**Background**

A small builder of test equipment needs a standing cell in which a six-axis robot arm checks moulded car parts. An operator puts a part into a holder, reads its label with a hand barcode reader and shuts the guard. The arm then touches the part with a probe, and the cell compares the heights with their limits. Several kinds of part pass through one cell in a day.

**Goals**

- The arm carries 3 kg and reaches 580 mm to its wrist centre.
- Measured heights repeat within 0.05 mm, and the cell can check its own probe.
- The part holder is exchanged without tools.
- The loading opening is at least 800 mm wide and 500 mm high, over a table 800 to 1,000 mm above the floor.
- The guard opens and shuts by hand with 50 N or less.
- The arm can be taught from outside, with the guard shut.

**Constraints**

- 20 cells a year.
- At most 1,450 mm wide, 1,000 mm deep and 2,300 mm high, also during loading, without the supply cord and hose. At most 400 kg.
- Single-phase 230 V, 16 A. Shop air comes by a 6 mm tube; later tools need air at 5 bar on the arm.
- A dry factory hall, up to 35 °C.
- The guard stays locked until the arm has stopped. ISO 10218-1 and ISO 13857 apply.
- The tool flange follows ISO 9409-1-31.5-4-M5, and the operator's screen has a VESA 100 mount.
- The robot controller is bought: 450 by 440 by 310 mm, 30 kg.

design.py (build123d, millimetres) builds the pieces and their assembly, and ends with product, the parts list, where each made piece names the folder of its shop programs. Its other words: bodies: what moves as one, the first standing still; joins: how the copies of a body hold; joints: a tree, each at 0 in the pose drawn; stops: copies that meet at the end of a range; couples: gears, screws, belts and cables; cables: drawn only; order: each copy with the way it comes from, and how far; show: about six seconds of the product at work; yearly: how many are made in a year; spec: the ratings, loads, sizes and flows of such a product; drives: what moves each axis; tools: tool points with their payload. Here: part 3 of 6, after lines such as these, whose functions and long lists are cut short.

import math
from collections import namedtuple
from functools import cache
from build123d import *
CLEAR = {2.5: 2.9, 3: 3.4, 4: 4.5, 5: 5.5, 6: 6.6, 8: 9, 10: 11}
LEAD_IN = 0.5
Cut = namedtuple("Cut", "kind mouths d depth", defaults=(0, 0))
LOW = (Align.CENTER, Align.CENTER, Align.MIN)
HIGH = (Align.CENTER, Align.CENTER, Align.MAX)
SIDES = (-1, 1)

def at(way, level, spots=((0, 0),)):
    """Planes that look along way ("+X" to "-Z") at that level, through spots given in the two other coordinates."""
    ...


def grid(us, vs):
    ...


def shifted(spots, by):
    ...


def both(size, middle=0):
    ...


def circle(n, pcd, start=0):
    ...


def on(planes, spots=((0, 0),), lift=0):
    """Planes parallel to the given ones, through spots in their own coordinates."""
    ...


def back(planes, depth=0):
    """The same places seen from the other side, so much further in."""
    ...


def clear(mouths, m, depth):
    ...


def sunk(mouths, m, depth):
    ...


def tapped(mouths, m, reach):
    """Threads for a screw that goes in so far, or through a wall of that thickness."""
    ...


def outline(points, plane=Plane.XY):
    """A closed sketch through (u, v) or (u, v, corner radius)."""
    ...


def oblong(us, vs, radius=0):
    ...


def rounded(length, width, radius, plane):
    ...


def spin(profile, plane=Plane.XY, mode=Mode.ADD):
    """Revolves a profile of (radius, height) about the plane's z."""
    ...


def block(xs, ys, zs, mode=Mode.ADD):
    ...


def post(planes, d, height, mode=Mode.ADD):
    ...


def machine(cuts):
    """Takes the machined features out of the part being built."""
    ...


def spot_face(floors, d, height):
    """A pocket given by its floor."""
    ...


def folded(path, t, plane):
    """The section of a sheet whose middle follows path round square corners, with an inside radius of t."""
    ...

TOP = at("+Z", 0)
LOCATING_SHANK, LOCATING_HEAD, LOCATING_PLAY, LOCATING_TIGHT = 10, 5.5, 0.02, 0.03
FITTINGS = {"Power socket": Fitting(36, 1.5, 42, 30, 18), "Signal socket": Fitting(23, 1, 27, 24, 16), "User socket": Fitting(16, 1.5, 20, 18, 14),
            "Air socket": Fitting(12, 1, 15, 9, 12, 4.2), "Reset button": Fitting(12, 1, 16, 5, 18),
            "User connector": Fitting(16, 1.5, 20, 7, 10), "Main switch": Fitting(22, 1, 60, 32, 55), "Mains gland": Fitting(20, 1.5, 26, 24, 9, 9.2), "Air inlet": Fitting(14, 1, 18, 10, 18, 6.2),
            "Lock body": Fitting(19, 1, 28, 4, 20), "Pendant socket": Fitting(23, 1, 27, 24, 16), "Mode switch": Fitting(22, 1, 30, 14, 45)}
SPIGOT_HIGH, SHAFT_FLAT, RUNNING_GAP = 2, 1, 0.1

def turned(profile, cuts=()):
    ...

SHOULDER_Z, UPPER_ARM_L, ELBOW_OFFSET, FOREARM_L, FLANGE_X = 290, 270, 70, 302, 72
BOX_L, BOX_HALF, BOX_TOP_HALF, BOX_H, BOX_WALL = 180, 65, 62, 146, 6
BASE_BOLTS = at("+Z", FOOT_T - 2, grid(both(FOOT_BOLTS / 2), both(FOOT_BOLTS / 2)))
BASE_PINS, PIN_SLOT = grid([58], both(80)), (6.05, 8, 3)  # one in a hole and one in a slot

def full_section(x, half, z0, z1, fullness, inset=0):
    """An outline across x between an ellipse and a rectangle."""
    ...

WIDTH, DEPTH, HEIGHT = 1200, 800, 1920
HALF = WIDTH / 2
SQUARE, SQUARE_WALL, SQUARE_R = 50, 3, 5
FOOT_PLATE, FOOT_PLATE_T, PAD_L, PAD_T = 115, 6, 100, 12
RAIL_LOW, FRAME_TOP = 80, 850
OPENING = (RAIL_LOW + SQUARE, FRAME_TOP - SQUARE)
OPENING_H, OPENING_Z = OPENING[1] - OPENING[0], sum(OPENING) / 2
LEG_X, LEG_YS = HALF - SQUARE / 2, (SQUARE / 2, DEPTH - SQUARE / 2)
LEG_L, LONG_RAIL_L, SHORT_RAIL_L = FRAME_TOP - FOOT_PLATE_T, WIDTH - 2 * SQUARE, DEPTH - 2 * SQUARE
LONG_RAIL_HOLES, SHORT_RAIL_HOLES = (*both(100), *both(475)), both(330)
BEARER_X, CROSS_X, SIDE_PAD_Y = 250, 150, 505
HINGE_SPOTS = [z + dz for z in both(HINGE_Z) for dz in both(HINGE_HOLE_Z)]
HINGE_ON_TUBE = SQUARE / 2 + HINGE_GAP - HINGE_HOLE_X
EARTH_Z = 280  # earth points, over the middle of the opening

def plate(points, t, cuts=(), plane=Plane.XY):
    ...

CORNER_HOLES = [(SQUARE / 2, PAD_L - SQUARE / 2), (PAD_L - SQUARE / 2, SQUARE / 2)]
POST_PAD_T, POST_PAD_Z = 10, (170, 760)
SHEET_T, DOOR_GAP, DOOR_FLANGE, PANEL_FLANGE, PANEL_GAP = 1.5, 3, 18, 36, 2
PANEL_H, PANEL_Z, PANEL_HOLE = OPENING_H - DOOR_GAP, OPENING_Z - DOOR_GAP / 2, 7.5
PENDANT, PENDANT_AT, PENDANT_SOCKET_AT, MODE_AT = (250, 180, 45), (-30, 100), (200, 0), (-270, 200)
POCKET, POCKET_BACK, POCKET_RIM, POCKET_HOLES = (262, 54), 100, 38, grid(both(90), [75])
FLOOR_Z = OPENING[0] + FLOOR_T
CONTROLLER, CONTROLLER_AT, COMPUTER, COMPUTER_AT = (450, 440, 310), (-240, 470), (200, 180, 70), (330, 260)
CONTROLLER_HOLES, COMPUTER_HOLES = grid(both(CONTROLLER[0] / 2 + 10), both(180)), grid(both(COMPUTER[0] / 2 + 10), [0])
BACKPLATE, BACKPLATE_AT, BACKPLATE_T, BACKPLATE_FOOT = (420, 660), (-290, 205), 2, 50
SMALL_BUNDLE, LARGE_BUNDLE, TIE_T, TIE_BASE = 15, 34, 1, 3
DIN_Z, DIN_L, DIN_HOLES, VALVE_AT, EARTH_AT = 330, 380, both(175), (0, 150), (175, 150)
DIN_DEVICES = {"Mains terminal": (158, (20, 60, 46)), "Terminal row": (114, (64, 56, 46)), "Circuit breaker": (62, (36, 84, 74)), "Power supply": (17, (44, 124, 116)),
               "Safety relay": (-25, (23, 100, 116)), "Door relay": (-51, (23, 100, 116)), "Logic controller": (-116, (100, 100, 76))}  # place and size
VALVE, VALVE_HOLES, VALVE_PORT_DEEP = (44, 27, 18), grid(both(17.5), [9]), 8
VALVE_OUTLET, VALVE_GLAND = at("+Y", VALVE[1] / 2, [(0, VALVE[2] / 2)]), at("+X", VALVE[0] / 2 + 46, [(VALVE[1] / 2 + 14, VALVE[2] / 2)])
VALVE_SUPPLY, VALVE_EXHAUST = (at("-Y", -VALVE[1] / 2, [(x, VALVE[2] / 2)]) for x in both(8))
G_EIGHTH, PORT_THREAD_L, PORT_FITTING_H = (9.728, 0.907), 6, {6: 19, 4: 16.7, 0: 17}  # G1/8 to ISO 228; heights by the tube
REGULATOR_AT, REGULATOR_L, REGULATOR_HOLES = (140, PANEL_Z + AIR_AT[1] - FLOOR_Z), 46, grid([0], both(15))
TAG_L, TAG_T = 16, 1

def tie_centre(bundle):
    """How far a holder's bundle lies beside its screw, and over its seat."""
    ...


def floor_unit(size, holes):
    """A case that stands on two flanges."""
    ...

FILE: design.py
def make_pendant():
    length, width, high = PENDANT
    with BuildPart() as pendant:
        extrude(rounded(length, width, 25, Plane.XY), amount=high)
        fillet(pendant.edges().group_by(Axis.Z)[-1], 6)
        block((30 - length / 2, length / 2 - 70), both(width / 2 - 30), (high - 1, high), Mode.SUBTRACT)  # screen
        post(at("+Z", high, [(length / 2 - 35, 50)]), 30, 16)  # stop button
        post(at("+Z", high, [(length / 2 - 35, -20)]), 12, 28)  # joystick
        block(both(35), (width / 2, width / 2 + 8), (10, high - 15))  # enabling switch
    return pendant.part


def make_computer():
    return floor_unit(COMPUTER, COMPUTER_HOLES)


def make_din_rail():
    # EN 60715 top-hat rail 35 x 7.5; z points out of the plate
    half = [(13.5, 0), (13.5, 6.5), (17.5, 6.5), (17.5, 7.5), (12.5, 7.5), (12.5, 1)]
    with BuildPart() as rail:
        extrude(outline(half + [(-u, v) for u, v in half[::-1]], Plane.YZ), amount=DIN_L / 2, both=True)
        post(at("+Z", 0, grid(DIN_HOLES, [0])), CLEAR[4], 1, Mode.SUBTRACT)
    return rail.part


def make_din_device(name):
    _, (width, height, depth) = DIN_DEVICES[name]
    half = [(17.5, 7.5), (17.5, 6.5), (15, 6.5), (15, 4.5), (height / 2, 4.5), (height / 2, depth - 20), (22.5, depth - 20), (22.5, depth)]
    with BuildPart() as device:
        extrude(outline(half + [(-u, v) for u, v in half[::-1]], Plane.YZ), amount=width / 2, both=True)
    return device.part


def make_air_valve():
    # 3/2 spool valve with G1/8 ports; the spool runs along x, and the coil with its plug is at +x
    length, tall, t = VALVE
    with BuildPart() as valve:
        Box(length, tall, t, align=LOW)
        block((-length / 2 - 5, length / 2 + 38), both(tall / 2 - 0.5), (0.3, t - 0.3))
        block((length / 2 + 13, length / 2 + 38), (0, tall / 2 + 25), (1, t - 1))
        post(VALVE_GLAND, 13, -8)
        post(VALVE_OUTLET + VALVE_SUPPLY + VALVE_EXHAUST, G_EIGHTH[0], -VALVE_PORT_DEEP, Mode.SUBTRACT)
        post(at("+Z", 0, VALVE_HOLES), 3.3, t, Mode.SUBTRACT)
    return valve.part


def make_port_fitting(tube):
    """A push-in fitting G1/8 for that tube; with no tube, a silencer."""
    high = PORT_FITTING_H[tube]
    with BuildPart() as fitting:
        with BuildSketch():
            RegularPolygon(6.5, 6, major_radius=False, rotation=30)
        extrude(amount=5)
        post(TOP, tube + 5.8 if tube else 11, high)
        post(TOP, G_EIGHTH[0], -PORT_THREAD_L)
        post(at("+Z", -PORT_THREAD_L), 0.75 * (tube or 6), high, Mode.SUBTRACT)
        if tube:
            post(at("+Z", 2), tube + 0.2, high, Mode.SUBTRACT)
    return fitting.part


def make_air_regulator():
    t = VALVE[2]
    with BuildPart() as regulator:
        Box(REGULATOR_L, 20, t, align=LOW)
        Box(14, 40, 4, align=LOW)
        post(at("+Z", t), 18, 24)  # locking knob
        post(at("+X", -REGULATOR_L / 2, [(0, t / 2)]), 6.2, REGULATOR_L, Mode.SUBTRACT)
        post(at("+Z", 0, REGULATOR_HOLES), CLEAR[3], 4, Mode.SUBTRACT)
    return regulator.part


def make_earth_tag():
    with BuildPart() as tag:
        extrude(outline(oblong(both(4.75), (-4.75, TAG_L), 4)), amount=TAG_T)
        post(TOP, 5.3, TAG_T, Mode.SUBTRACT)
    return tag.part


# ---------------------------------------------------------------- Table, fixture and hood
TABLE_T = 20
TABLE_Z = FRAME_TOP + PAD_T + TABLE_T
ARM_AT = (0, 650)
FIXTURE, FIXTURE_AT, FIXTURE_T = (600, 400), (72, 270), 15
FIXTURE_SCREWS, FIXTURE_PINS = grid(both(275), both(175)), grid(both(275), [0])
NEST_AT, RING_AT, LATCH_AT, SENSOR_X = (-25, -100), (236, -100), (-36, -180), 7  # on the fixture plate
NEST_W, NEST_D, NEST_H, NEST_BASE_T = 376, 80, 129, 6
NEST_SCREWS, NEST_PINS = grid(both(110), [5]), grid(both(160), [0])
SENSOR_HOLES = both(18, SENSOR_X)
HOOD_X, HOOD_D, HOOD_FOOT = (190, 406), 160, 22
HOOD_SCREWS = grid((HOOD_X[0] + 25, HOOD_X[1] - 25), both(HOOD_D / 2 + 13))
CABLE_HOLE, CORNER_HOLE, SENSOR_HOLE = ((320, ARM_AT[1]), 80), ((532, 732), 24), ((122, 60), 10)
TABLE_EARTH, RING_SPIGOT, NEST_PIN_DS = (60, 480), (20, 12), (8, 10)  # the nest's pins differ, so it goes on one way only
TABLE_TIE_X, TABLE_TIE_YS = CORNER_HOLE[0][0] - 1 - tie_centre(LARGE_BUNDLE)[0], (340, 500, 660)  # cable holders under both sides
SWITCH_XS, ACTUATOR_X = (-226, 205), 23
# The table's front edge reaches out to 8 mm behind the shut door, so that no finger gets in from below (ISO 13857). It is set back
# where the door's actuators and the nuts of its slide blocks pass
APRON, APRON_HALF, APRON_NOTCH, APRON_END = 26, (519, 558), (13, 19), 17
APRON_NOTCHES = [(x + ACTUATOR_X + side * APRON_NOTCH[0], y, 2) for x in SWITCH_XS for side in SIDES for y in (-APRON, -APRON_NOTCH[1])[::-side]]
APRON_SIDE = [(APRON_HALF[0], -APRON, 2), (APRON_HALF[0], -APRON_END, 2), (APRON_HALF[1], -APRON_END, 2), (APRON_HALF[1], 0, 1), (HALF, 0, 3), (HALF, DEPTH, 3)]
TABLE_OUTLINE = APRON_NOTCHES + APRON_SIDE + [(-x, y, r) for x, y, r in APRON_SIDE[::-1]]
PROFILE = 40
GUARD_X, POST_Y, REAR_Y = HALF - PROFILE / 2, -POST_PAD_T - PROFILE / 2, DEPTH - PROFILE / 2
SIDE_RAIL_L, SIDE_RAIL_Y, CROSS_RAIL_L = DEPTH + POST_PAD_T, (DEPTH - POST_PAD_T) / 2, WIDTH - 2 * PROFILE
SIDE_SILL_BOLTS, REAR_SILL_BOLTS = (150, 620), both(350)
TABLE_PADS = [(0, y) for y in LEG_YS] + grid(both(LEG_X), [SIDE_PAD_Y]) + grid(both(CROSS_X), [ARM_AT[1]])
TABLE_SCREWS = TABLE_PADS + [(s * (HALF - u), y) for s in SIDES for u, v in CORNER_HOLES for y in (v, DEPTH - v)]
TABLE_CUTS = [*sunk(at("+Z", TABLE_T, TABLE_SCREWS), 8, TABLE_T), *(Cut("hole", at("+Z", TABLE_T, [spot]), d, TABLE_T) for spot, d in (CABLE_HOLE, CORNER_HOLE, SENSOR_HOLE)),
              tapped(at("+Z", TABLE_T, shifted([(p.origin.X, p.origin.Y) for p in BASE_BOLTS], ARM_AT)), 10, TABLE_T),
              Cut("ream", at("+Z", TABLE_T, shifted([(-x, y) for x, y in BASE_PINS], ARM_AT)), 6, 12), Cut("ream", at("+Z", TABLE_T, shifted(FIXTURE_PINS, FIXTURE_AT)), 8, LOCATING_SHANK),
              tapped(at("+Z", TABLE_T, shifted([*FIXTURE_SCREWS, RING_AT], FIXTURE_AT) + grid(both(GUARD_X), SIDE_SILL_BOLTS) + grid(REAR_SILL_BOLTS, [REAR_Y])), 8, TABLE_T),
              tapped(at("+Z", TABLE_T, shifted(HOOD_SCREWS, (0, ARM_AT[1]))), 5, 8.5), tapped(at("-Z", 0, [TABLE_EARTH, *grid(both(TABLE_TIE_X), TABLE_TIE_YS)]), 5, 9)]
FIXTURE_CUTS = [*sunk(at("+Z", FIXTURE_T, FIXTURE_SCREWS), 8, FIXTURE_T), Cut("ream", at("+Z", FIXTURE_T, FIXTURE_PINS), 8, FIXTURE_T + 1), Cut("ream", at("+Z", FIXTURE_T, [RING_AT]), RING_SPIGOT[0], FIXTURE_T + 1),
                *(Cut("ream", at("+Z", FIXTURE_T, [spot]), d, FIXTURE_T + 1) for spot, d in zip(shifted(NEST_PINS, NEST_AT), NEST_PIN_DS)),
                tapped(at("+Z", FIXTURE_T, [LATCH_AT]), 8, FIXTURE_T), tapped(at("-Y", -FIXTURE[1] / 2, grid(SENSOR_HOLES, [FIXTURE_T - 4])), 3, 6)]


def make_table():
    return plate(TABLE_OUTLINE, TABLE_T, TABLE_CUTS)


def make_fixture_plate():
    return plate(oblong(both(FIXTURE[0] / 2), both(FIXTURE[1] / 2), 4), FIXTURE_T, FIXTURE_CUTS)


NEST_BASE_CUTS = [*sunk(at("-Z", 0, NEST_SCREWS), 6, NEST_BASE_T), *(Cut("ream", at("+Z", NEST_BASE_T, [spot]), d, NEST_BASE_T + 1) for spot, d in zip(NEST_PINS, NEST_PIN_DS))]
LATCH_SLOT, LATCH_TOE, LATCH_TIP = 20, 50, 17  # the slot clears the clamp's head, so the nest lifts straight off its pins
# The clamp's lever rests 0.6 under the top of the toes. Turned across them, both ends of its shoe ride up their ramps at once, and lift it against
# the spring in the stud's head: wire 2, 31 N a mm, 16.5 free and 12 fitted, so 140 N, and 6 N more or less for 0.2 in the plate's thickness
TOE_RAMP, RAMP_ANGLE, LATCH_LIFT, LATCH_SHOE, LATCH_BAR, LATCH_SPRING = 1, 30, 0.6, (32, 1.2), (12, 9), (10, 14, 12)
LATCH_TOP = NEST_BASE_T + LATCH_BAR[1]


def nest_base_outline():
    x, front, tip = LATCH_AT[0] - NEST_AT[0], -NEST_D / 2, LATCH_AT[1] - NEST_AT[1] - LATCH_TIP
    toe = [(x - LATCH_TOE, front, 4), (x - LATCH_TOE, tip, 4), (x - LATCH_SLOT / 2, tip, 3), (x - LATCH_SLOT / 2, front - 3, 3), (x + LATCH_SLOT / 2, front - 3, 3), (x + LATCH_SLOT / 2, tip, 3), (x + LATCH_TOE, tip, 4), (x + LATCH_TOE, front, 4)]
    corners = oblong(both(NEST_W / 2), both(NEST_D / 2), 3)
    return outline([corners[0], *toe, *corners[1:]])


def make_nest_base():
    with BuildPart() as base:
        extrude(nest_base_outline(), amount=NEST_BASE_T)
        top = base.faces().sort_by(Axis.Z)[-1]
        chamfer(top.edges(), TOE_RAMP / math.tan(math.radians(RAMP_ANGLE)), TOE_RAMP, reference=top)
        machine(NEST_BASE_CUTS)
    return base.part


NEST_HALF = [(NEST_W / 2, 0), (NEST_W / 2 - 2, 78, 40), (NEST_W / 2 - 14, 96, 30), (NEST_W / 2 - 19, NEST_H, 12), (30, NEST_H, 10), (20, 90, 12)]
NEST_OUTLINE = NEST_HALF + [(-p[0], *p[1:]) for p in NEST_HALF[::-1]]
NEST_STEPS = [(38, 8), (66, 16), (92, 30)]  # height of each step in the front, and how far it is set back
NEST_SEATS = grid(both(100), [15])
NEST_SEAT, NEST_SEAT_DEEP = (100, 30, 8), 14  # seats of the workpiece
SEAT_PINS, FRONT_PIN = at("+Z", NEST_H - NEST_SEAT_DEEP, NEST_SEATS), at("-Y", NEST_STEPS[0][1] - NEST_D / 2, [(-124, 42)])
NEST_CUTS = [Cut("pocket", at("+Z", NEST_H, NEST_SEATS), NEST_SEAT, NEST_SEAT_DEEP), Cut("ream", SEAT_PINS, 6, 8), Cut("ream", FRONT_PIN, 4, 5), tapped(at("-Z", 0, NEST_SCREWS), 6, 14)]


def make_nest():
    with BuildPart() as nest:
        extrude(outline(NEST_OUTLINE, Plane.XZ), amount=NEST_D / 2, both=True)
        for z, setback in NEST_STEPS:
            block(both(NEST_W), (-NEST_D / 2, setback - NEST_D / 2), (z, NEST_H), Mode.SUBTRACT)
        machine(NEST_CUTS)
    return nest.part


def make_latch_stud():
    rest, skirt, roof = NEST_BASE_T - LATCH_LIFT, LATCH_TOP + 1.2, LATCH_TOP + LATCH_SPRING[2]
    with BuildPart() as stud:
        spin([(0, -12), (4, -12), (4, 0), (7, 0), (7, rest), (4, rest), (4, roof), (7.5, roof), (7.5, skirt), (9, skirt), (9, roof + 3, 4), (0, roof + 3)])
    return stud.part

def make_latch_lever():
    (length, proud), half = LATCH_SHOE, LATCH_BAR[0] / 2
    sole = half - proud / math.tan(math.radians(RAMP_ANGLE))
    with BuildPart() as lever:
        extrude(outline(oblong((-36, 74), both(half), 5), Plane.XY.offset(LATCH_TOP)), amount=proud - LATCH_BAR[1])
        extrude(outline([(-sole, NEST_BASE_T), (sole, NEST_BASE_T), (half, NEST_BASE_T + proud), (-half, NEST_BASE_T + proud)], Plane.YZ), amount=length / 2, both=True)
        post(at("+Z", NEST_BASE_T), 8.1, LATCH_BAR[1], Mode.SUBTRACT)
    return lever.part


def make_nest_sensor():
    # it looks back over the fixture plate's edge at the toe of the nest base
    with BuildPart() as sensor:
        Box(50, 16, 10, align=LOW)
        fillet(sensor.edges().filter_by(Axis.Z), 2)
        post(at("+Z", 0, grid([x - SENSOR_X for x in SENSOR_HOLES], [0])), CLEAR[3], 10, Mode.SUBTRACT)
    return sensor.part


RING_PROFILE = [(4.5, -RING_SPIGOT[1]), (RING_SPIGOT[0] / 2 - LEAD_IN, -RING_SPIGOT[1]), ((RING_SPIGOT[0] - LOCATING_PLAY) / 2, LEAD_IN - RING_SPIGOT[1]), ((RING_SPIGOT[0] - LOCATING_PLAY) / 2, 0),
                (45, 0), (46, 1), (46, 32, 6), (21, 32), (20, 31), (20, 10), (4.5, 10)]  # its top is the probe's datum


def make_setting_ring():
    return turned(RING_PROFILE)


def make_cable_hood():
    t, side = SHEET_T, (HOOD_D - SHEET_T) / 2
    half = [(side, BOX_H - t / 2), (side, t / 2), (HOOD_D / 2 + HOOD_FOOT, t / 2)]
    with BuildPart() as hood:
        extrude(folded([(-y, z) for y, z in half[::-1]] + half, t, Plane.YZ.offset(HOOD_X[0])), amount=HOOD_X[1] - HOOD_X[0])
        machine([Cut("hole", at("+Z", t, HOOD_SCREWS), CLEAR[5], t)])
    return hood.part


def make_hood_end():
    half, top = HOOD_D / 2 - SHEET_T, BOX_H - SHEET_T
    return plate([(-half, 0), (half, 0), (half, top, SHEET_T), (-half, top, SHEET_T)], SHEET_T)


def make_grommet(hole, wall):
    r = hole / 2 + 0.2  # squeezed into its hole
    with BuildPart() as grommet:
        spin([(r - 2, -wall), (r, -wall), (r, 0), (r + 3, 0), (r + 3, 2, 1), (r - 2, 2, 1)])
    return grommet.part


# ---------------------------------------------------------------- Guard of 40 x 40 profile, slot 8
SLOT, LIP, SLOT_DEEP, PROFILE_CORE, BOLT_SEAT, SILL_SEAT = 8, 4.5, 12.25, 6.8, 19, 21
POST_LOW, HEADER_Z, TOP_Z, SILL_Z = 60, 1555, HEIGHT - PROFILE / 2, TABLE_Z + PROFILE / 2
FRONT_POST_L, FRONT_POST_Z = HEIGHT - POST_LOW, (HEIGHT + POST_LOW) / 2
REAR_POST_L = TOP_Z - SILL_Z - PROFILE
SLOT_HALF = [(SLOT / 2, 0), (SLOT / 2, LIP), (10, LIP), (10, 7), (4.75, SLOT_DEEP)]  # across the slot, and depth
PROFILE_CORNER_R, PROFILE_VOID = 4, (15, 5)


def profile_section(plane):
    h = PROFILE / 2
    with BuildSketch(plane) as section:
        RectangleRounded(PROFILE, PROFILE, PROFILE_CORNER_R)
        with PolarLocations(0, 4):
            Polygon(*[(h - deep, u) for u, deep in SLOT_HALF], *[(h - deep, -u) for u, deep in SLOT_HALF[::-1]], align=None, mode=Mode.SUBTRACT)
        Circle(PROFILE_CORE / 2, mode=Mode.SUBTRACT)
        with GridLocations(2 * PROFILE_VOID[0], 2 * PROFILE_VOID[0], 2, 2):
            Circle(PROFILE_VOID[1] / 2, mode=Mode.SUBTRACT)
    return section.sketch


def profile_bar(axis, length, cuts):
    with BuildPart() as bar:
        extrude(profile_section(at("+" + axis, 0)[0]), amount=length / 2, both=True)
        machine(cuts)
    return bar.part


def through_bolt(way, spots, seat=BOLT_SEAT):
    """A sunk M8 through the profile, with its head toward way."""
    mouths = at(way, int(way[0] + "1") * PROFILE / 2, spots)
    return [Cut("pocket", mouths, 14, seat), clear(mouths, 8, PROFILE)]


def tapped_end(way, length, reach=14):
    return tapped(at(way, int(way[0] + "1") * length / 2), 8, reach)


def front_post_cuts(side):
    return [*through_bolt("+X" if side > 0 else "-X", [(0, z - FRONT_POST_Z) for z in (HEADER_Z, TOP_Z)]), *through_bolt("-Y", [(0, z - FRONT_POST_Z) for z in (*POST_PAD_Z, SILL_Z)]), tapped_end("+Z", FRONT_POST_L, 9)]


REAR_POST_CUTS = [tapped_end(way, REAR_POST_L) for way in ("+Z", "-Z")]
CROSS_RAIL_CUTS = [tapped_end(way, CROSS_RAIL_L) for way in ("+X", "-X")]
REAR_SILL_CUTS = through_bolt("+Z", grid(REAR_SILL_BOLTS, [0]), SILL_SEAT)
SIDE_SILL_CUTS = [*through_bolt("+Z", [(0, y - SIDE_RAIL_Y) for y in SIDE_SILL_BOLTS], SILL_SEAT), *through_bolt("-Z", [(0, REAR_Y - SIDE_RAIL_Y)]), tapped_end("-Y", SIDE_RAIL_L)]
SIDE_TOP_CUTS = through_bolt("+Z", [(0, REAR_Y - SIDE_RAIL_Y)])


def make_left_post():
    return profile_bar("Z", FRONT_POST_L, front_post_cuts(-1))


def make_right_post():
    return profile_bar("Z", FRONT_POST_L, front_post_cuts(1))


def make_rear_post():
    return profile_bar("Z", REAR_POST_L, REAR_POST_CUTS)


def make_cross_rail():
    return profile_bar("X", CROSS_RAIL_L, CROSS_RAIL_CUTS)


def make_rear_sill():
    return profile_bar("X", CROSS_RAIL_L, REAR_SILL_CUTS)


def make_side_sill():
    return profile_bar("Y", SIDE_RAIL_L, SIDE_SILL_CUTS)


def make_side_top_rail():
    return profile_bar("Y", SIDE_RAIL_L, SIDE_TOP_CUTS)


def make_slot_nut():
    # the profile's face is z = 0, the slot runs along x
    half = [(3.8, -2), (3.8, -LIP), (6.5, -LIP), (6.5, -9), (4.5, -10.5)]
    with BuildPart() as nut:
        extrude(outline(half + [(-u, v) for u, v in half[::-1]], Plane.YZ), amount=8, both=True)
        post(TOP, 5, -11, Mode.SUBTRACT)
    return nut.part


BRACKET_L, BRACKET_T, BRACKET_HOLE = 40, 4, 24


def make_corner_bracket():
    with BuildPart() as bracket:
        extrude(outline([(0, 0), (BRACKET_L, 0), (BRACKET_L, BRACKET_T), (BRACKET_T, BRACKET_L), (0, BRACKET_L)]), amount=16, both=True)
        block((BRACKET_T, BRACKET_L), (BRACKET_T, BRACKET_L), both(13), Mode.SUBTRACT)
        post(at("+X", 0, [(BRACKET_HOLE, 0)]) + at("+Y", 0, [(BRACKET_HOLE, 0)]), CLEAR[5], BRACKET_T, Mode.SUBTRACT)
    return bracket.part


# ---------------------------------------------------------------- Panes
PANE_T, PANE_BITE, GASKET_SQUEEZE, ROOF_T = 6, 11, 0.3, 4
PANE_H, PANE_Z = REAR_POST_L + 2 * PANE_BITE, (TOP_Z + SILL_Z) / 2
SIDE_PANE_W, SIDE_PANE_Y = REAR_Y - POST_Y - PROFILE + 2 * PANE_BITE, (REAR_Y + POST_Y) / 2
SIDE_PANE = oblong(both(SIDE_PANE_W / 2), both(PANE_H / 2))
NOTCHED = [(CROSS_RAIL_L / 2 - 1, -PANE_H / 2), (CROSS_RAIL_L / 2 - 1, 2 - REAR_POST_L / 2, 4), (CROSS_RAIL_L / 2 + PANE_BITE, 2 - REAR_POST_L / 2)]
NOTCHED += [(p[0], -p[1], *p[2:]) for p in NOTCHED[::-1]]
REAR_PANE = NOTCHED + [(-p[0], *p[1:]) for p in NOTCHED[::-1]]
ROOF_HALF = [(HALF - PROFILE - 4, POST_Y - 15, 4), (HALF - PROFILE - 4, 84, 6), (HALF - 5, 84, 4), (HALF - 5, DEPTH - 5, 4)]
ROOF_PANE = ROOF_HALF + [(-p[0], *p[1:]) for p in ROOF_HALF[::-1]]
ROOF_XS, ROOF_SIDE_Y = (-400, 0, 400), 380
ROOF_SCREWS = grid(ROOF_XS, (POST_Y, REAR_Y)) + grid(both(GUARD_X), [ROOF_SIDE_Y])
ROOF_CUTS = [Cut("hole", at("+Z", ROOF_T, ROOF_SCREWS), 6.6, ROOF_T + 0.5)]


def make_side_pane():
    return plate(SIDE_PANE, PANE_T)


def make_rear_pane():
    return plate(REAR_PANE, PANE_T)


def make_roof_pane():
    return plate(ROOF_PANE, ROOF_T, ROOF_CUTS)


def make_pane_gasket(between):
    # for an opening of that length; the profile's face is x = 0, and the slot lies toward -x
    half = [(0, PANE_T / 2 - GASKET_SQUEEZE), (0, SLOT / 2), (-SLOT_DEEP, SLOT / 2)]
    with BuildPart() as gasket:
        extrude(outline(half + [(u, -v) for u, v in half[::-1]] + [(-PANE_BITE, -PANE_T / 2), (-PANE_BITE, PANE_T / 2)]), amount=between / 2 - 3, both=True)
    return gasket.part


# ---------------------------------------------------------------- Sliding door; the pane, slide blocks and hangers have the pane's face on z = 0, with y up
DOOR_TRAVEL, DOOR_Z, DOOR_HALF = 680, (812, 1525), 555
SLIDE_T, SLIDE_X, SLIDE_H, SLIDE_ZS = 7.6, (522, HALF - PROFILE + SLOT_DEEP - 1), 40, (852, 1149)
DOOR_REAR = POST_Y - SLIDE_T / 2
DOOR_FRONT = DOOR_REAR - PANE_T
DOOR_RAIL, DOOR_RAIL_L, DOOR_RAIL_Z, DOOR_STRIP = (20, 40, 4), 1036, 809, (20, 6)
DOOR_RAIL_XS, DOOR_SCREW_Z = [100 * k for k in range(-5, 6)], 836
BLOCK_X, BLOCK_SCREW = 538, 11
# Only the plastic blocks touch the posts; a third pair lies behind the hangers, which with their ropes run clear in front
HANGER_Z, HANGER_X, HANGER_T, HANGER_HIGH = 1446, (520, 555, 584), 7, 19
CABLE_Y = DOOR_FRONT - HANGER_HIGH + HANGER_T / 2
DOOR_RIB = (1020, 35, 8)  # clear; it stiffens the top edge, and is the grip when the door is down
SWITCH_Z, SWITCH, SWITCH_RAMP, ACTUATOR, ACTUATOR_Z, ACTUATOR_SCREW = 1498, (20, 68, 16), (9, 6), (19, 80, 12), 1483, 28
# The guard lock hangs behind the door. Its bolt goes 8 deep into the blind hole of a coded steel strike on the pane's inner side, so nothing reaches it from outside,
# and the lock reports "locked" only with the strike before it. A ramp on the strike pushes back a bolt that has sprung out early
GUARD_LOCK, LOCK_BOLT, LOCK_TRAVEL, LOCK_BRACKET_T, LOCK_BRACKET_GAP, LOCK_SPACER = (36, 44, 90), 8, 10, 5, 1, 8
STRIKE, STRIKE_HOLE, STRIKE_RAMP, STRIKE_GAP, STRIKE_HOLES, STRIKE_THREAD_L = (32, 48, 12), (LOCK_BOLT + 2, 9), (12, 9), 3, grid(both(9), both(14)), 10
LOCK_AT = (-BLOCK_X, DOOR_REAR + STRIKE[2] + STRIKE_GAP, HEADER_Z - PROFILE / 2 - LOCK_BRACKET_GAP - LOCK_BRACKET_T - LOCK_SPACER - GUARD_LOCK[1] / 2)
LOCK_SCREWS = at("+Y", GUARD_LOCK[1] / 2, grid([0], (-22, -78)))
STRIKE_SCREWS = shifted(STRIKE_HOLES, LOCK_AT[::2])
SLIDE_SCREWS = grid(both(BLOCK_X), [z + dz for z in SLIDE_ZS for dz in both(BLOCK_SCREW)])
HANGER_SCREWS = grid(both(BLOCK_X), both(BLOCK_SCREW, HANGER_Z))
ACTUATOR_SCREWS = grid([x + ACTUATOR_X for x in SWITCH_XS], both(ACTUATOR_SCREW, ACTUATOR_Z))
DOOR_PANE = oblong(both(DOOR_HALF), DOOR_Z, 3)
DOOR_PANE_CUTS = [clear(at("+Z", PANE_T, SLIDE_SCREWS + HANGER_SCREWS + ACTUATOR_SCREWS + STRIKE_SCREWS), 5, PANE_T),
                  Cut("hole", at("+Z", PANE_T, grid(DOOR_RAIL_XS, [DOOR_SCREW_Z])), 6.6, PANE_T + 0.5)]  # room for the pane to grow along its rail
DOOR_RAIL_CUTS = sunk(at("+Y", DOOR_RAIL[2], grid(DOOR_RAIL_XS, [DOOR_SCREW_Z - DOOR_RAIL_Z])), 5, DOOR_RAIL[2])
DOOR_STRIP_CUTS = [tapped(at("+Z", DOOR_STRIP[1] / 2, grid(DOOR_RAIL_XS, [0])), 5, DOOR_STRIP[1])]
BLOCK_HOLES = grid([0], both(BLOCK_SCREW))
SLIDE_BLOCK = oblong([x - BLOCK_X for x in SLIDE_X], both(SLIDE_H / 2), 4)
SLIDE_CUTS = [clear(at("+Z", SLIDE_T, BLOCK_HOLES), 5, SLIDE_T)]
HANGER_CUTS = [clear(at("-Z", 0, BLOCK_HOLES), 5, HANGER_HIGH),
               Cut("hole", at("-Z", HANGER_HIGH - HANGER_T, shifted(BLOCK_HOLES, (GUARD_X - BLOCK_X, 0))), 4, HANGER_T + 0.5)]  # the rope shows in these two
HANGER_EYE = [Cut("hole", at(way, s * SLIDE_H / 2, [(GUARD_X - BLOCK_X, DOOR_FRONT - CABLE_Y)]), 3, SLIDE_H / 2 + 0.5) for way, s in (("+Y", 1), ("-Y", -1))]
ROPE_SLEEVE = (2, 5, 7)  # swaged on the rope under the hanger
ROPE_END_Z = HANGER_Z - SLIDE_H / 2 - ROPE_SLEEVE[2]
STOP_BLOCK, BUFFER = (40, 30, 24), (20, 10)
STOP_BLOCK_CUTS = [clear(at("+X", 0, [(0, -STOP_BLOCK[2] / 2)]), 5, STOP_BLOCK[0]), spot_face(at("-X", -31, [(0, -STOP_BLOCK[2] / 2)]), 10, STOP_BLOCK[0] - 31)]


def make_door_pane():
    return plate(DOOR_PANE, PANE_T, DOOR_PANE_CUTS)


DOOR_RIB_OUTLINE = [(-DOOR_RIB[0] / 2, -DOOR_RIB[1], 12), (DOOR_RIB[0] / 2, -DOOR_RIB[1], 12), (DOOR_RIB[0] / 2, 0), (-DOOR_RIB[0] / 2, 0)]


def make_door_rib():
    return plate(DOOR_RIB_OUTLINE, DOOR_RIB[2])


def make_door_rail():
    grip, high, t = DOOR_RAIL
    with BuildPart() as rail:
        extrude(outline([(0, 0), (grip, 0), (grip, t), (t, t), (t, high), (0, high)], Plane.YZ), amount=DOOR_RAIL_L / 2, both=True)
        machine(DOOR_RAIL_CUTS)
    return rail.part


def make_door_strip():
    with BuildPart() as strip:
        Box(DOOR_RAIL_L, *DOOR_STRIP)
        machine(DOOR_STRIP_CUTS)
    return strip.part


def make_slide_block():
    return plate(SLIDE_BLOCK, SLIDE_T, SLIDE_CUTS)


def make_door_hanger():
    (inner, heel, outer), under = (x - BLOCK_X for x in HANGER_X), HANGER_HIGH - HANGER_T
    with BuildPart() as hanger:
        block((inner, heel), both(SLIDE_H / 2), (0, under))
        block((inner, outer), both(SLIDE_H / 2), (under, HANGER_HIGH))
        machine(HANGER_CUTS + HANGER_EYE)
    return hanger.part


def make_stop_block():
    # the post's face is x = 0
    with BuildPart() as stop:
        block((-STOP_BLOCK[0], 0), both(STOP_BLOCK[1] / 2), (-STOP_BLOCK[2], 0))
        machine(STOP_BLOCK_CUTS)
    return stop.part


def make_fitted_block(size, holes, m, ramp=None):
    """A switch or its actuator: a moulded block with two threaded holes. A ramp at its lower end leads the door's edge past."""
    _, length, high = size
    with BuildPart() as body:
        Box(*size, align=LOW)
        fillet(body.edges().filter_by(Axis.Z), 2)
        if ramp:
            extrude(outline([(-length / 2, high - ramp[1]), (ramp[0] - length / 2, high), (-length / 2, high)], Plane.YZ), amount=size[0], both=True, mode=Mode.SUBTRACT)
        post(at("+Z", 0, holes), m, high, Mode.SUBTRACT)
    return body.part


def make_guard_lock():
    # its face is z = 0, and the bolt comes out along z
    with BuildPart() as lock:
        Box(*GUARD_LOCK, align=HIGH)
        fillet(lock.edges().filter_by(Axis.Z), 2)
        post(at("+Z", 0, grid(both(12), both(16))), 6, -2, Mode.SUBTRACT)  # the lid's screws
        post(TOP, LOCK_BOLT + RUNNING_GAP, -12, Mode.SUBTRACT)
        post(at("+Z", -12), LOCK_BOLT + 6, -8 - LOCK_TRAVEL, Mode.SUBTRACT)
        post(LOCK_SCREWS, 5, -10, Mode.SUBTRACT)
    return lock.part


def make_guard_bolt():
    r, out = LOCK_BOLT / 2, LOCK_TRAVEL + 1
    with BuildPart() as bolt:
        spin([(0, -20), (r + 2.9, -20), (r + 2.9, -12), (r, -12), (r, out - 2), (r - 1.5, out), (0, out)])
    return bolt.part


def make_guard_strike():
    # it lies on the pane with z = 0, and y points down
    (_, length, high), (d, deep), (run, drop) = STRIKE, STRIKE_HOLE, STRIKE_RAMP
    with BuildPart() as strike:
        Box(*STRIKE, align=LOW)
        fillet(strike.edges().filter_by(Axis.Z), 2)
        extrude(outline([(-length / 2, high - drop), (run - length / 2, high), (-length / 2, high)], Plane.YZ), amount=STRIKE[0], both=True, mode=Mode.SUBTRACT)
        machine([Cut("seat", at("+Z", high), d, deep)])
        post(at("+Z", 0, STRIKE_HOLES), 5, STRIKE_THREAD_L, Mode.SUBTRACT)
    return strike.part


# ---------------------------------------------------------------- Header
HEADER_T, HEADER_Y = 4, POST_Y + PROFILE / 2
HEADER_GAP = (HEADER_Z + PROFILE / 2, TOP_Z - PROFILE / 2)
HEADER_MID = sum(HEADER_GAP) / 2
MONITOR, MONITOR_X, VESA = (494, 302, 38), 266, grid(both(50), both(50))  # VESA 100
STOP_BOX, STOP_AT, STOP_HOLES = (68, 68, 50), (-442, 1627), [(-24, -24), (24, 24)]
SWITCH_HOLES = grid([0], both(22))
HEADER_SCREWS = grid((-500, 0, 500), (HEADER_Z, TOP_Z))
HEADER_LEADS, HEADER_LEAD_HOLE = [STOP_AT, (MONITOR_X, HEADER_MID - 100)], 20
# The header's five leads are tied in screwed holders along the header rail, up the panel's right edge and along the top rail, then run down a duct beside the rear post
HEADER_TIES = grid((-470, -360, -130, 100, 340, 460), [HEADER_Z])
LEAD_X = HALF - PROFILE - tie_centre(SMALL_BUNDLE)[1]
RISER_TIES, TOP_TIES = grid([LEAD_X - tie_centre(SMALL_BUNDLE)[0]], (1660, 1800)), grid((80, 270, 460, 650), [TOP_Z])
STRIP_W, STRIP_XS, BRACKET_X, BRACKET_TAB, TRIM_T, TRIM_DEEP = 42, (-4, 536), (-558, -514, -478), 40, 2, 34
TAB_HALF, TAB_LOW = 9, SWITCH_Z - 32
HEADER_PANEL = [(1 - CROSS_RAIL_L / 2, HEADER_Z - 17, 3), *(p for x in SWITCH_XS for p in ((x - TAB_HALF, HEADER_Z - 17, 2), (x - TAB_HALF, TAB_LOW, 3), (x + TAB_HALF, TAB_LOW, 3), (x + TAB_HALF, HEADER_Z - 17, 2))),
                (CROSS_RAIL_L / 2 - 1, HEADER_Z - 17, 3), (CROSS_RAIL_L / 2 - 1, HEIGHT - 3, 3), (1 - CROSS_RAIL_L / 2, HEIGHT - 3, 3)]
SWITCH_SCREWS = [s for x in SWITCH_XS for s in shifted(SWITCH_HOLES, (x, SWITCH_Z))]
HEADER_CUTS = [clear(at("+Z", HEADER_T, HEADER_SCREWS + HEADER_TIES), 5, HEADER_T), tapped(at("+Z", HEADER_T, RISER_TIES), 5, HEADER_T), clear(at("+Z", HEADER_T, shifted(VESA, (MONITOR_X, HEADER_MID)) + SWITCH_SCREWS), 4, HEADER_T),
               tapped(at("+Z", HEADER_T, shifted(STOP_HOLES, STOP_AT)), 4, HEADER_T), Cut("hole", at("+Z", HEADER_T, HEADER_LEADS), HEADER_LEAD_HOLE, HEADER_T)]


def make_header_panel():
    return plate(HEADER_PANEL, HEADER_T, HEADER_CUTS)


def trim_screws(x=0):
    reach = (HEADER_GAP[1] - HEADER_GAP[0]) / 2 - TRIM_T
    return at("+Z", -reach, [(x, 0)]) + at("-Z", reach, [(x, 0)])


def header_trim(width):
    """An upright between the header's rails; y = 0 is their slot."""
    reach, front = (HEADER_GAP[1] - HEADER_GAP[0] - TRIM_T) / 2, 1 - PROFILE / 2 + TRIM_T / 2
    extrude(folded([(front + TRIM_DEEP, -reach), (front, -reach), (front, reach), (front + TRIM_DEEP, reach)], TRIM_T, Plane.YZ), amount=width / 2, both=True)
    machine([Cut("hole", trim_screws(), CLEAR[5], TRIM_T)])


def make_monitor_strip():
    with BuildPart() as strip:
        header_trim(STRIP_W)
    return strip.part


def make_card_bracket():
    left, waist, right = BRACKET_X
    high, face = HEADER_GAP[1] - HEADER_GAP[0], at("-Y", 1 - PROFILE / 2, [((right - left) / 2, 0)])
    with BuildPart() as bracket:
        header_trim(right - left)
        machine([Cut("pocket", face, (2 * (right - waist), high - 2 * BRACKET_TAB, 3), TRIM_T), Cut("hole", on(face, grid([-17], both(high / 2 - 27))), 6, TRIM_T)])
    return bracket.part


LOCK_BRACKET_HOLES = grid(both(9), [0])
LOCK_BRACKET_SEATS = at("+Y", -PROFILE / 2 - LOCK_BRACKET_GAP, [(0, p.origin.Z - LOCK_AT[1] + POST_Y - PROFILE / 2) for p in LOCK_SCREWS])


def make_lock_bracket():
    # the header rail's front is z = 0, and its slot y = 0; the bend clears the rail's corner. The lock's 1000 N bend it with 170 MPa.
    t, reach = LOCK_BRACKET_T, LOCK_AT[1] + GUARD_LOCK[2] - POST_Y + PROFILE / 2
    under = -(PROFILE + t) / 2 - LOCK_BRACKET_GAP
    with BuildPart() as bracket:
        extrude(folded([(PROFILE / 2, t / 2), (under, t / 2), (under, -reach)], t, Plane.YZ), amount=GUARD_LOCK[0] / 2, both=True)
        machine([clear(at("+Z", t, LOCK_BRACKET_HOLES), 5, t), clear(LOCK_BRACKET_SEATS, 5, t)])
    return bracket.part


def make_monitor():
    w, h, deep = MONITOR
    with BuildPart() as monitor:
        Box(w, h, deep, align=LOW)
        fillet(monitor.edges().filter_by(Axis.Z), 3)
        block(both(w / 2 - 10), both(h / 2 - 16), (deep - 1, deep), Mode.SUBTRACT)
        post(at("+Z", 0, VESA), 4, 10, Mode.SUBTRACT)
    return monitor.part


STOP_TRAVEL = 4


def make_stop_box():
    w, h, deep = STOP_BOX
    with BuildPart() as box:
        Box(w, h, deep, align=LOW)
        fillet(box.edges().filter_by(Axis.Z), 7)
        fillet(box.edges().group_by(Axis.Z)[-1], 2)
        post(at("+Z", deep), 29, 6)
        post(at("+Z", deep - 16), 22.3, 22, Mode.SUBTRACT)
        post(at("+Z", deep - 16), 26, 3 + STOP_TRAVEL, Mode.SUBTRACT)
        post(at("+Z", 0, STOP_HOLES), CLEAR[4], 9, Mode.SUBTRACT)
        post(at("+Z", 9, STOP_HOLES), 8, deep, Mode.SUBTRACT)
    return box.part


def make_stop_button():
    low, cap = STOP_BOX[2] - 16 + STOP_TRAVEL, STOP_BOX[2] + 7 + STOP_TRAVEL
    with BuildPart() as button:
        spin([(0, low), (12.9, low), (12.9, low + 3), (11.1, low + 3), (11.1, cap), (20, cap), (20, cap + 11, 5), (0, cap + 13)])
    return button.part


# ---------------------------------------------------------------- Balancers; z = 0 is the top of the post, x = 0 its middle
BALANCER_R, BALANCER_HALF, BALANCER_AT = 57, 15, (-6, 88)
DRUM_R = BALANCER_AT[0] - CABLE_Y - 1
BALANCER_AXIS = at("+X", 0, [BALANCER_AT])
BALANCER_HOLES = at("+X", BALANCER_HALF, shifted(circle(3, 70, 90), BALANCER_AT))
MOUNT_Y, MOUNT_H, MOUNT_PLATE_T = (-42, 75), 16, 4
MOUNT_BOLT, MOUNT_SCREW, MOUNT_SIDE = at("+Z", 7, [(0, POST_Y)]), at("+Z", 6, [(0, 55)]), at("+X", BALANCER_HALF, grid((-8, 28), [MOUNT_H / 2]))
MOUNT_CUTS = [spot_face(MOUNT_BOLT, 14, MOUNT_H - 7), clear(MOUNT_BOLT, 8, 7), spot_face(MOUNT_SCREW, 10, MOUNT_H - 6), clear(MOUNT_SCREW, 5, 6), tapped(MOUNT_SIDE, 5, 10)]


def make_balancer_foot():
    with BuildPart() as foot:
        block((-PROFILE / 2, BALANCER_HALF), MOUNT_Y, (0, MOUNT_H))
        machine(MOUNT_CUTS)
    return foot.part


def make_balancer_plate():
    with BuildPart() as upright:
        with BuildSketch(Plane.YZ.offset(BALANCER_HALF)):
            with Locations(BALANCER_AT):
                Circle(BALANCER_R + 4)
            Polygon((-22, 0), (MOUNT_Y[1] - 25, 0), (MOUNT_Y[1] - 25, 60), (-22, 60), align=None)
            with Locations((BALANCER_AT[0], BALANCER_AT[1] + 42)):
                Circle(30)
        extrude(amount=MOUNT_PLATE_T)
        machine([clear(on(BALANCER_HOLES + MOUNT_SIDE, lift=MOUNT_PLATE_T), 5, MOUNT_PLATE_T)])
    return upright.part


def make_balancer_housing():
    r, h = BALANCER_R, BALANCER_HALF
    with BuildPart() as housing:
        spin([(0, -h - 21), (18, -h - 21, 2), (18, -h), (r, -h, 4), (r, -2), (r - 3, -2), (r - 3, 2), (r, 2), (r, h, 3), (0, h)], BALANCER_AXIS[0])
        block(both(9), both(9, CABLE_Y), (30, 62))  # cable guide
        post(at("+Z", 4, [(0, CABLE_Y)]), 11, 26)  # cable stop
        spin([(5, -h + 3), (DRUM_R + 3, -h + 3), (DRUM_R + 3, h - 8), (5, h - 8)], BALANCER_AXIS[0], Mode.SUBTRACT)
        post(at("+Z", 4, [(0, CABLE_Y)]), 3, BALANCER_AT[1] - 4, Mode.SUBTRACT)
        post(BALANCER_HOLES, 5, -7.5, Mode.SUBTRACT)
    return housing.part


def make_balancer_drum():
    with BuildPart() as drum:
        spin([(5.05, -BALANCER_HALF + 3.05), (DRUM_R, -BALANCER_HALF + 3.05), (DRUM_R, BALANCER_HALF - 8.05), (5.05, BALANCER_HALF - 8.05)], BALANCER_AXIS[0])
    return drum.part


# ---------------------------------------------------------------- Scanner; the origin lies under its head, on the holder's floor
SCANNER_AT, SCANNER_PLATE_T, HOLDER_Z, HOLDER_HALF = (451, 70, 1082), 10, (-17, 28), 39
HOLDER_END = HALF - PROFILE - SCANNER_PLATE_T - SCANNER_AT[0]
HOLDER_SCREWS = at("+X", HOLDER_END, grid(both(22), [5]))
SCANNER_SILL_YS = both(30, SCANNER_AT[1])
SCANNER_HEAD = [(-50, 25, 8, 50, 3.5), (-38, 31, 2, 55, 3.5), (-10, 32, 1, 56, 3), (22, 29, 1, 50, 2.6), (42, 22, 2, 39, 2.4), (50, 12, 7, 28, 2.2)]
SCANNER_GRIP = [(12, 14, 17, 15), (-25, 16, 16, 14), (-70, 22, 16, 15), (-98, 27, 19, 17), (-115, 27, 18, 16)]  # z, x and the two half axes


def make_scanner():
    with BuildPart() as scanner:
        loft([full_section(*row) for row in SCANNER_HEAD])
        block((-34, 44), both(10), (0, 12))
        for z, x, a, b in SCANNER_GRIP:
            with BuildSketch(Plane.XY.offset(z)):
                with Locations((x, 0)):
                    Ellipse(a, b)
        loft()
    return scanner.part


def make_scanner_holder():
    low, high = HOLDER_Z
    with BuildPart() as holder:
        extrude(outline([(-62, low, 14), (HOLDER_END, low), (HOLDER_END, high), (-72, high, 3), (-72, high - 12, 3), (-62, high - 16)], Plane.XZ), amount=HOLDER_HALF, both=True)
        extrude(rounded(106, 2 * HOLDER_HALF - 10, 12, Plane.XY), amount=high, mode=Mode.SUBTRACT)
        extrude(outline([(-6, -HOLDER_HALF), (38, -HOLDER_HALF), (38, 20, 14), (-6, 20, 14)], Plane.XY.offset(low)), amount=high - low, mode=Mode.SUBTRACT)  # slot for the grip
        extrude(rounded(22, 2 * HOLDER_HALF - 10, 4, at("+Z", low, [(HOLDER_END - 27, 0)])[0]), amount=high - low - 4, mode=Mode.SUBTRACT)
        post(HOLDER_SCREWS, 6, -12, Mode.SUBTRACT)
    return holder.part


def make_insert():
    with BuildPart() as insert:
        post(TOP, 6, -10)
        post(TOP, 5, -10, Mode.SUBTRACT)
    return insert.part


SCANNER_PLATE = oblong(both(50, SCANNER_AT[1]), (TABLE_Z + 2, SCANNER_AT[2] + 55), 5)
SCANNER_PLATE_CUTS = [clear(at("+Z", SCANNER_PLATE_T, grid(SCANNER_SILL_YS, [SILL_Z]) + [(p.origin.Y + SCANNER_AT[1], p.origin.Z + SCANNER_AT[2]) for p in HOLDER_SCREWS]), 5, SCANNER_PLATE_T)]
CABLE_CLIP, CLIP_Z, DUCT_WALL = (22, 18, 106), 1346, 1.2
DUCT_L = 300  # a length of duct above and below the clip


def make_scanner_plate():
    return plate(SCANNER_PLATE, SCANNER_PLATE_T, SCANNER_PLATE_CUTS)


def make_cable_clip(width, high, length):
    with BuildPart() as clip:
        extrude(outline([(-width / 2, 0), (width / 2, 0), (width / 2, high, 3), (-width / 2, high, 3)], Plane.XZ), amount=length / 2, both=True)
        extrude(outline(oblong(both(width / 2 - DUCT_WALL), (DUCT_WALL, high - DUCT_WALL), 2), Plane.XZ), amount=length / 2, both=True, mode=Mode.SUBTRACT)
    return clip.part


# ================================================================ Where each copy goes, and in what order

Link = namedtuple("Link", "body frame")
POSE = (72, 45, -1, 0, 46, 0)
CELL = Link("cell", Location())
BASE = Link("cell", Pos(*ARM_AT, TABLE_Z) * Rot(0, 0, 180))
TURRET = Link("turret", BASE.frame * Rot(0, 0, POSE[0]))
UPPER_ARM = Link("upper arm", TURRET.frame * Pos(0, 0, SHOULDER_Z) * Rot(0, POSE[1], 0))
ELBOW = Link("elbow housing", UPPER_ARM.frame * Pos(0, 0, UPPER_ARM_L) * Rot(0, POSE[2], 0))
FOREARM = Link("forearm", ELBOW.frame * Pos(0, 0, ELBOW_OFFSET) * Rot(POSE[3], 0, 0))
WRIST = Link("wrist", FOREARM.frame * Pos(FOREARM_L, 0, 0) * Rot(0, POSE[4], 0))
FLANGE = Link("flange", WRIST.frame * Rot(POSE[5], 0, 0) * at("+X", FLANGE_X)[0].location)
AIR_VALVE, AIR_REGULATOR = (Link("cell", Pos(*BACKPLATE_AT, FLOOR_Z) * at("-Y", 0, [spot])[0].location) for spot in (VALVE_AT, REGULATOR_AT))
CONTROLS = Link("cell", Pos(*CONTROLLER_AT, FLOOR_Z) * Rot(0, 0, -90))
RIGHT_SIDE = Link("cell", Pos(HALF, DEPTH / 2, PANEL_Z) * Rot(0, 0, 90))
POCKET_PLACE = Link("cell", RIGHT_SIDE.frame * Pos(PENDANT_AT[0], 0, PENDANT_AT[1]))
PENDANT_PLACE = Link("cell", POCKET_PLACE.frame * at("-Y", (PENDANT[2] - POCKET[1]) / 2, [(0, SHEET_T + PENDANT[1] / 2)])[0].location)
HERE = [Location()]
X, Y, Z = Vector(1, 0, 0), Vector(0, 1, 0), Vector(0, 0, 1)

COPIES, BODIES, JOINS, JOINTS, STOPS, COUPLES, DRIVES, ORDER = {}, {}, [], [], [], [], [], []
BENCH = [ORDER]


def where(place):
    return place.location if isinstance(place, Plane) else place


def inside(link, place, body=None):
    return Link(body or link.body, link.frame * where(place))


def point(link, p):
    return [round(v, 3) for v in (link.frame * Pos(*p)).position]


def heading(link, way):
    return [round(v, 6) for v in (link.frame * Pos(*way)).position - link.frame.position]


def copies(piece, link, places=HERE):
    names = []
    for place in places:
        COPIES.setdefault(piece, []).append(link.frame * where(place))
        names.append(f"{piece}-{len(COPIES[piece])}")
    BODIES.setdefault(link.body, []).extend(names)
    return names


def step(names, link, way, travel):
    BENCH[-1].append({"put": list(names), "from": heading(link, way), "travel": travel})
    return names


def put(piece, link, places=HERE, way=Z, travel=100):
    return step(copies(piece, link, places), link, way, travel)


def steer(names, link, moves):
    """Copies that come in by several straight moves, listed from their place outward."""
    BENCH[-1].append({"put": list(names), "path": [heading(link, move) for move in moves]})
    return names


def screw(piece, link, seats, travel=None, then=()):
    """Puts a screw or nut on each seat, along the seat's own z."""
    travel = travel or float(piece.rpartition("x")[2]) + 4
    for way in dict.fromkeys(tuple(round(v, 5) for v in p.z_dir) for p in seats):
        names = copies(piece, link, [p for p in seats if (p.z_dir - Vector(way)).length < 1e-3])
        steer(names, link, [Vector(way) * travel, *then]) if then else step(names, link, way, travel)


def fit_in_wall(piece, link, mouths, wall):
    put(piece, link, mouths, mouths[0].z_dir, 70)
    screw(f"Back nut M{FITTINGS[piece].m}", link, back(mouths, wall), FITTINGS[piece].tail + 4)


def start_group():
    BENCH.append([])


def end_group(name, link, way, travel, *then):
    steps = BENCH.pop()
    BENCH[-1].append({"group": name, "steps": steps})
    steer(["@" + name], link, [way * travel, *then]) if then else step(["@" + name], link, way, travel)


def join(names, others, how):
    JOINS.extend([a, b, how] for a in names for b in others)


def joint(name, parent, moves, link, origin, axis, kind="hinge", **more):
    JOINTS.append({"name": name, "type": kind, "on": parent, "moves": moves, "at": point(link, origin), "axis": heading(link, axis), **more})


def plunger(name, link, fixed, moving, stroke, way, travel):
    """A bought unit whose moving part slides in, against the link's z."""
    pair = step(copies(fixed, link) + copies(moving, Link(moving.lower(), link.frame)), link, way, travel)
    joint(name, link.body, moving.lower(), link, (0, 0, 0), -Z, "slide", range=[0, stroke], holds_by=pair)
    STOPS.extend({"joint": name, "at": v, "between": pair} for v in (0, stroke))


def set_rivet_nuts(host, seats, *then):
    for seat in seats:
        join(steer(copies("Rivet nut", CELL, [seat]), CELL, [seat.z_dir * 20, *then]), host, "crimp")


def fit_holders(piece, seats, toward, screw_name, then=()):
    """Cable holders, each with its tie on that side of its screw."""
    put(piece, CELL, [Plane(p.origin, x_dir=toward.cross(p.z_dir), z_dir=p.z_dir) for p in seats], seats[0].z_dir, 20)
    screw(screw_name, CELL, on(seats, lift=TIE_BASE), 40, then)


EARTHS = {}


def fit_earth(name, link, seat, sheet=None, t=0, screw_name="Button screw M5x10"):
    """A ring terminal, under a nut on a stud if it's on a sheet of thickness t, else under a screw. The seat is masked from the coat."""
    spot = EARTHS[name] = inside(link, seat[0])
    out = [X * 40] if abs(seat[0].z_dir.X) > 0.5 else []
    if sheet:
        join(put("Earth stud", spot, [Pos(0, 0, -t)], -Z, 16), sheet, "press")
    steer(copies("Earth tag", spot), spot, [Z * 20, *out])
    screw("Lock nut M5" if sheet else screw_name, spot, at("+Z", TAG_T), 20, out)

# ---------------------------------------------------------------- Frame, MIG welded; the pads are tacked with the table screwed to them
def build_frame():
    corners = [Pos(x, y, 0) * Rot(0, 0, a) for x, y, a in ((-HALF, 0, 0), (HALF, 0, 90), (HALF, DEPTH, 180), (-HALF, DEPTH, 270))]
    feet = put("Foot plate", CELL, corners)
    stand = [Pos((c * Pos(SQUARE / 2, SQUARE / 2, FOOT_PLATE_T + LEG_L / 2)).position) * Rot(0, 0, 180 * (k == 2)) for k, c in enumerate(corners)]
    legs = put("Leg", CELL, stand[:3]) + put("Hinge leg", CELL, stand[3:])
    for foot, leg in zip(feet, legs):
        join([leg], [foot], "weld")
    rails = []
    for z, turn in ((RAIL_LOW + SQUARE / 2, Rot(0, 0, 0)), (FRAME_TOP - SQUARE / 2, Rot(0, 180, 0))):
        long = put("Long rail", CELL, [Pos(0, y, z) * turn for y in LEG_YS], Z, FRAME_TOP - z + SQUARE)
        short = put("Short rail", CELL, [Pos(x, DEPTH / 2, z) * turn for x in (*both(LEG_X), *both(CROSS_X if rails else BEARER_X))], Z, FRAME_TOP - z + SQUARE)
        for rail, ends in zip(long + short, (legs[:2], legs[2:], legs[::3], legs[1:3], long, long)):
            join([rail], ends, "weld")
        rails.append(long + short)
    centre = put("Centre post", CELL, [Pos(0, LEG_YS[0], OPENING_Z)], -Y)
    join(centre, [rails[0][0], rails[1][0]], "weld")
    join(steer(copies("Plate carrier", CELL), CELL, [Z * -60, Y * DEPTH]), rails[1][2:], "weld")
    for pad, leg in zip(put("Corner pad", CELL, [c * Pos(0, 0, FRAME_TOP) for c in corners]), legs):
        join([pad], [leg], "weld")
    for pad, rail in zip(put("Table pad", CELL, [Pos(x, y, FRAME_TOP) * Rot(0, 0, 90 * bool(x)) for x, y in TABLE_PADS]), rails[1]):
        join([pad], [rail], "weld")
    for leg, x in zip(legs, both(GUARD_X)):
        join(put("Post pad", CELL, at("-Y", 0, grid([x], POST_PAD_Z)), -Y), [leg], "weld")
    tabs = [Plane((SQUARE - HALF, DOOR_FLANGE, OPENING_Z), x_dir=X, z_dir=Y), Plane((DOOR_FLANGE - HALF, SQUARE, OPENING_Z), x_dir=Y, z_dir=X)]
    join(put("Door stop", CELL, tabs[:1], -Y) + put("Door stop", CELL, tabs[1:], -X), legs[:1], "weld")
    floor_ys = [DEPTH / 2 + y for y in SHORT_RAIL_HOLES]
    for way, level, tubes in zip(("+Z", "-Z"), OPENING, rails):
        set_rivet_nuts(tubes[:1], at(way, level, grid([x for x in LONG_RAIL_HOLES if x > 0], LEG_YS[:1])), Y * -60)
        set_rivet_nuts(tubes[1:2], at(way, level, grid(LONG_RAIL_HOLES, LEG_YS[1:])), Y * 60)
        set_rivet_nuts(tubes[3:4], at(way, level, grid([LEG_X], floor_ys)), X * 60)
    for bearer, x in zip(rails[0][4:], both(BEARER_X)):
        set_rivet_nuts([bearer], at("+Z", OPENING[0], grid([x], floor_ys)))
    hinge_zs, earth = [OPENING_Z + z for z in HINGE_SPOTS], at("+Y", SQUARE, [(0, OPENING_Z + EARTH_Z)])
    set_rivet_nuts(legs[3:], at("-X", -HALF, grid([LEG_YS[1] - HINGE_ON_TUBE], hinge_zs)))
    set_rivet_nuts(centre, at("-Y", 0, grid([-HINGE_ON_TUBE], hinge_zs)) + earth)
    fit_earth("frame", CELL, earth, screw_name="Button screw M5x12")
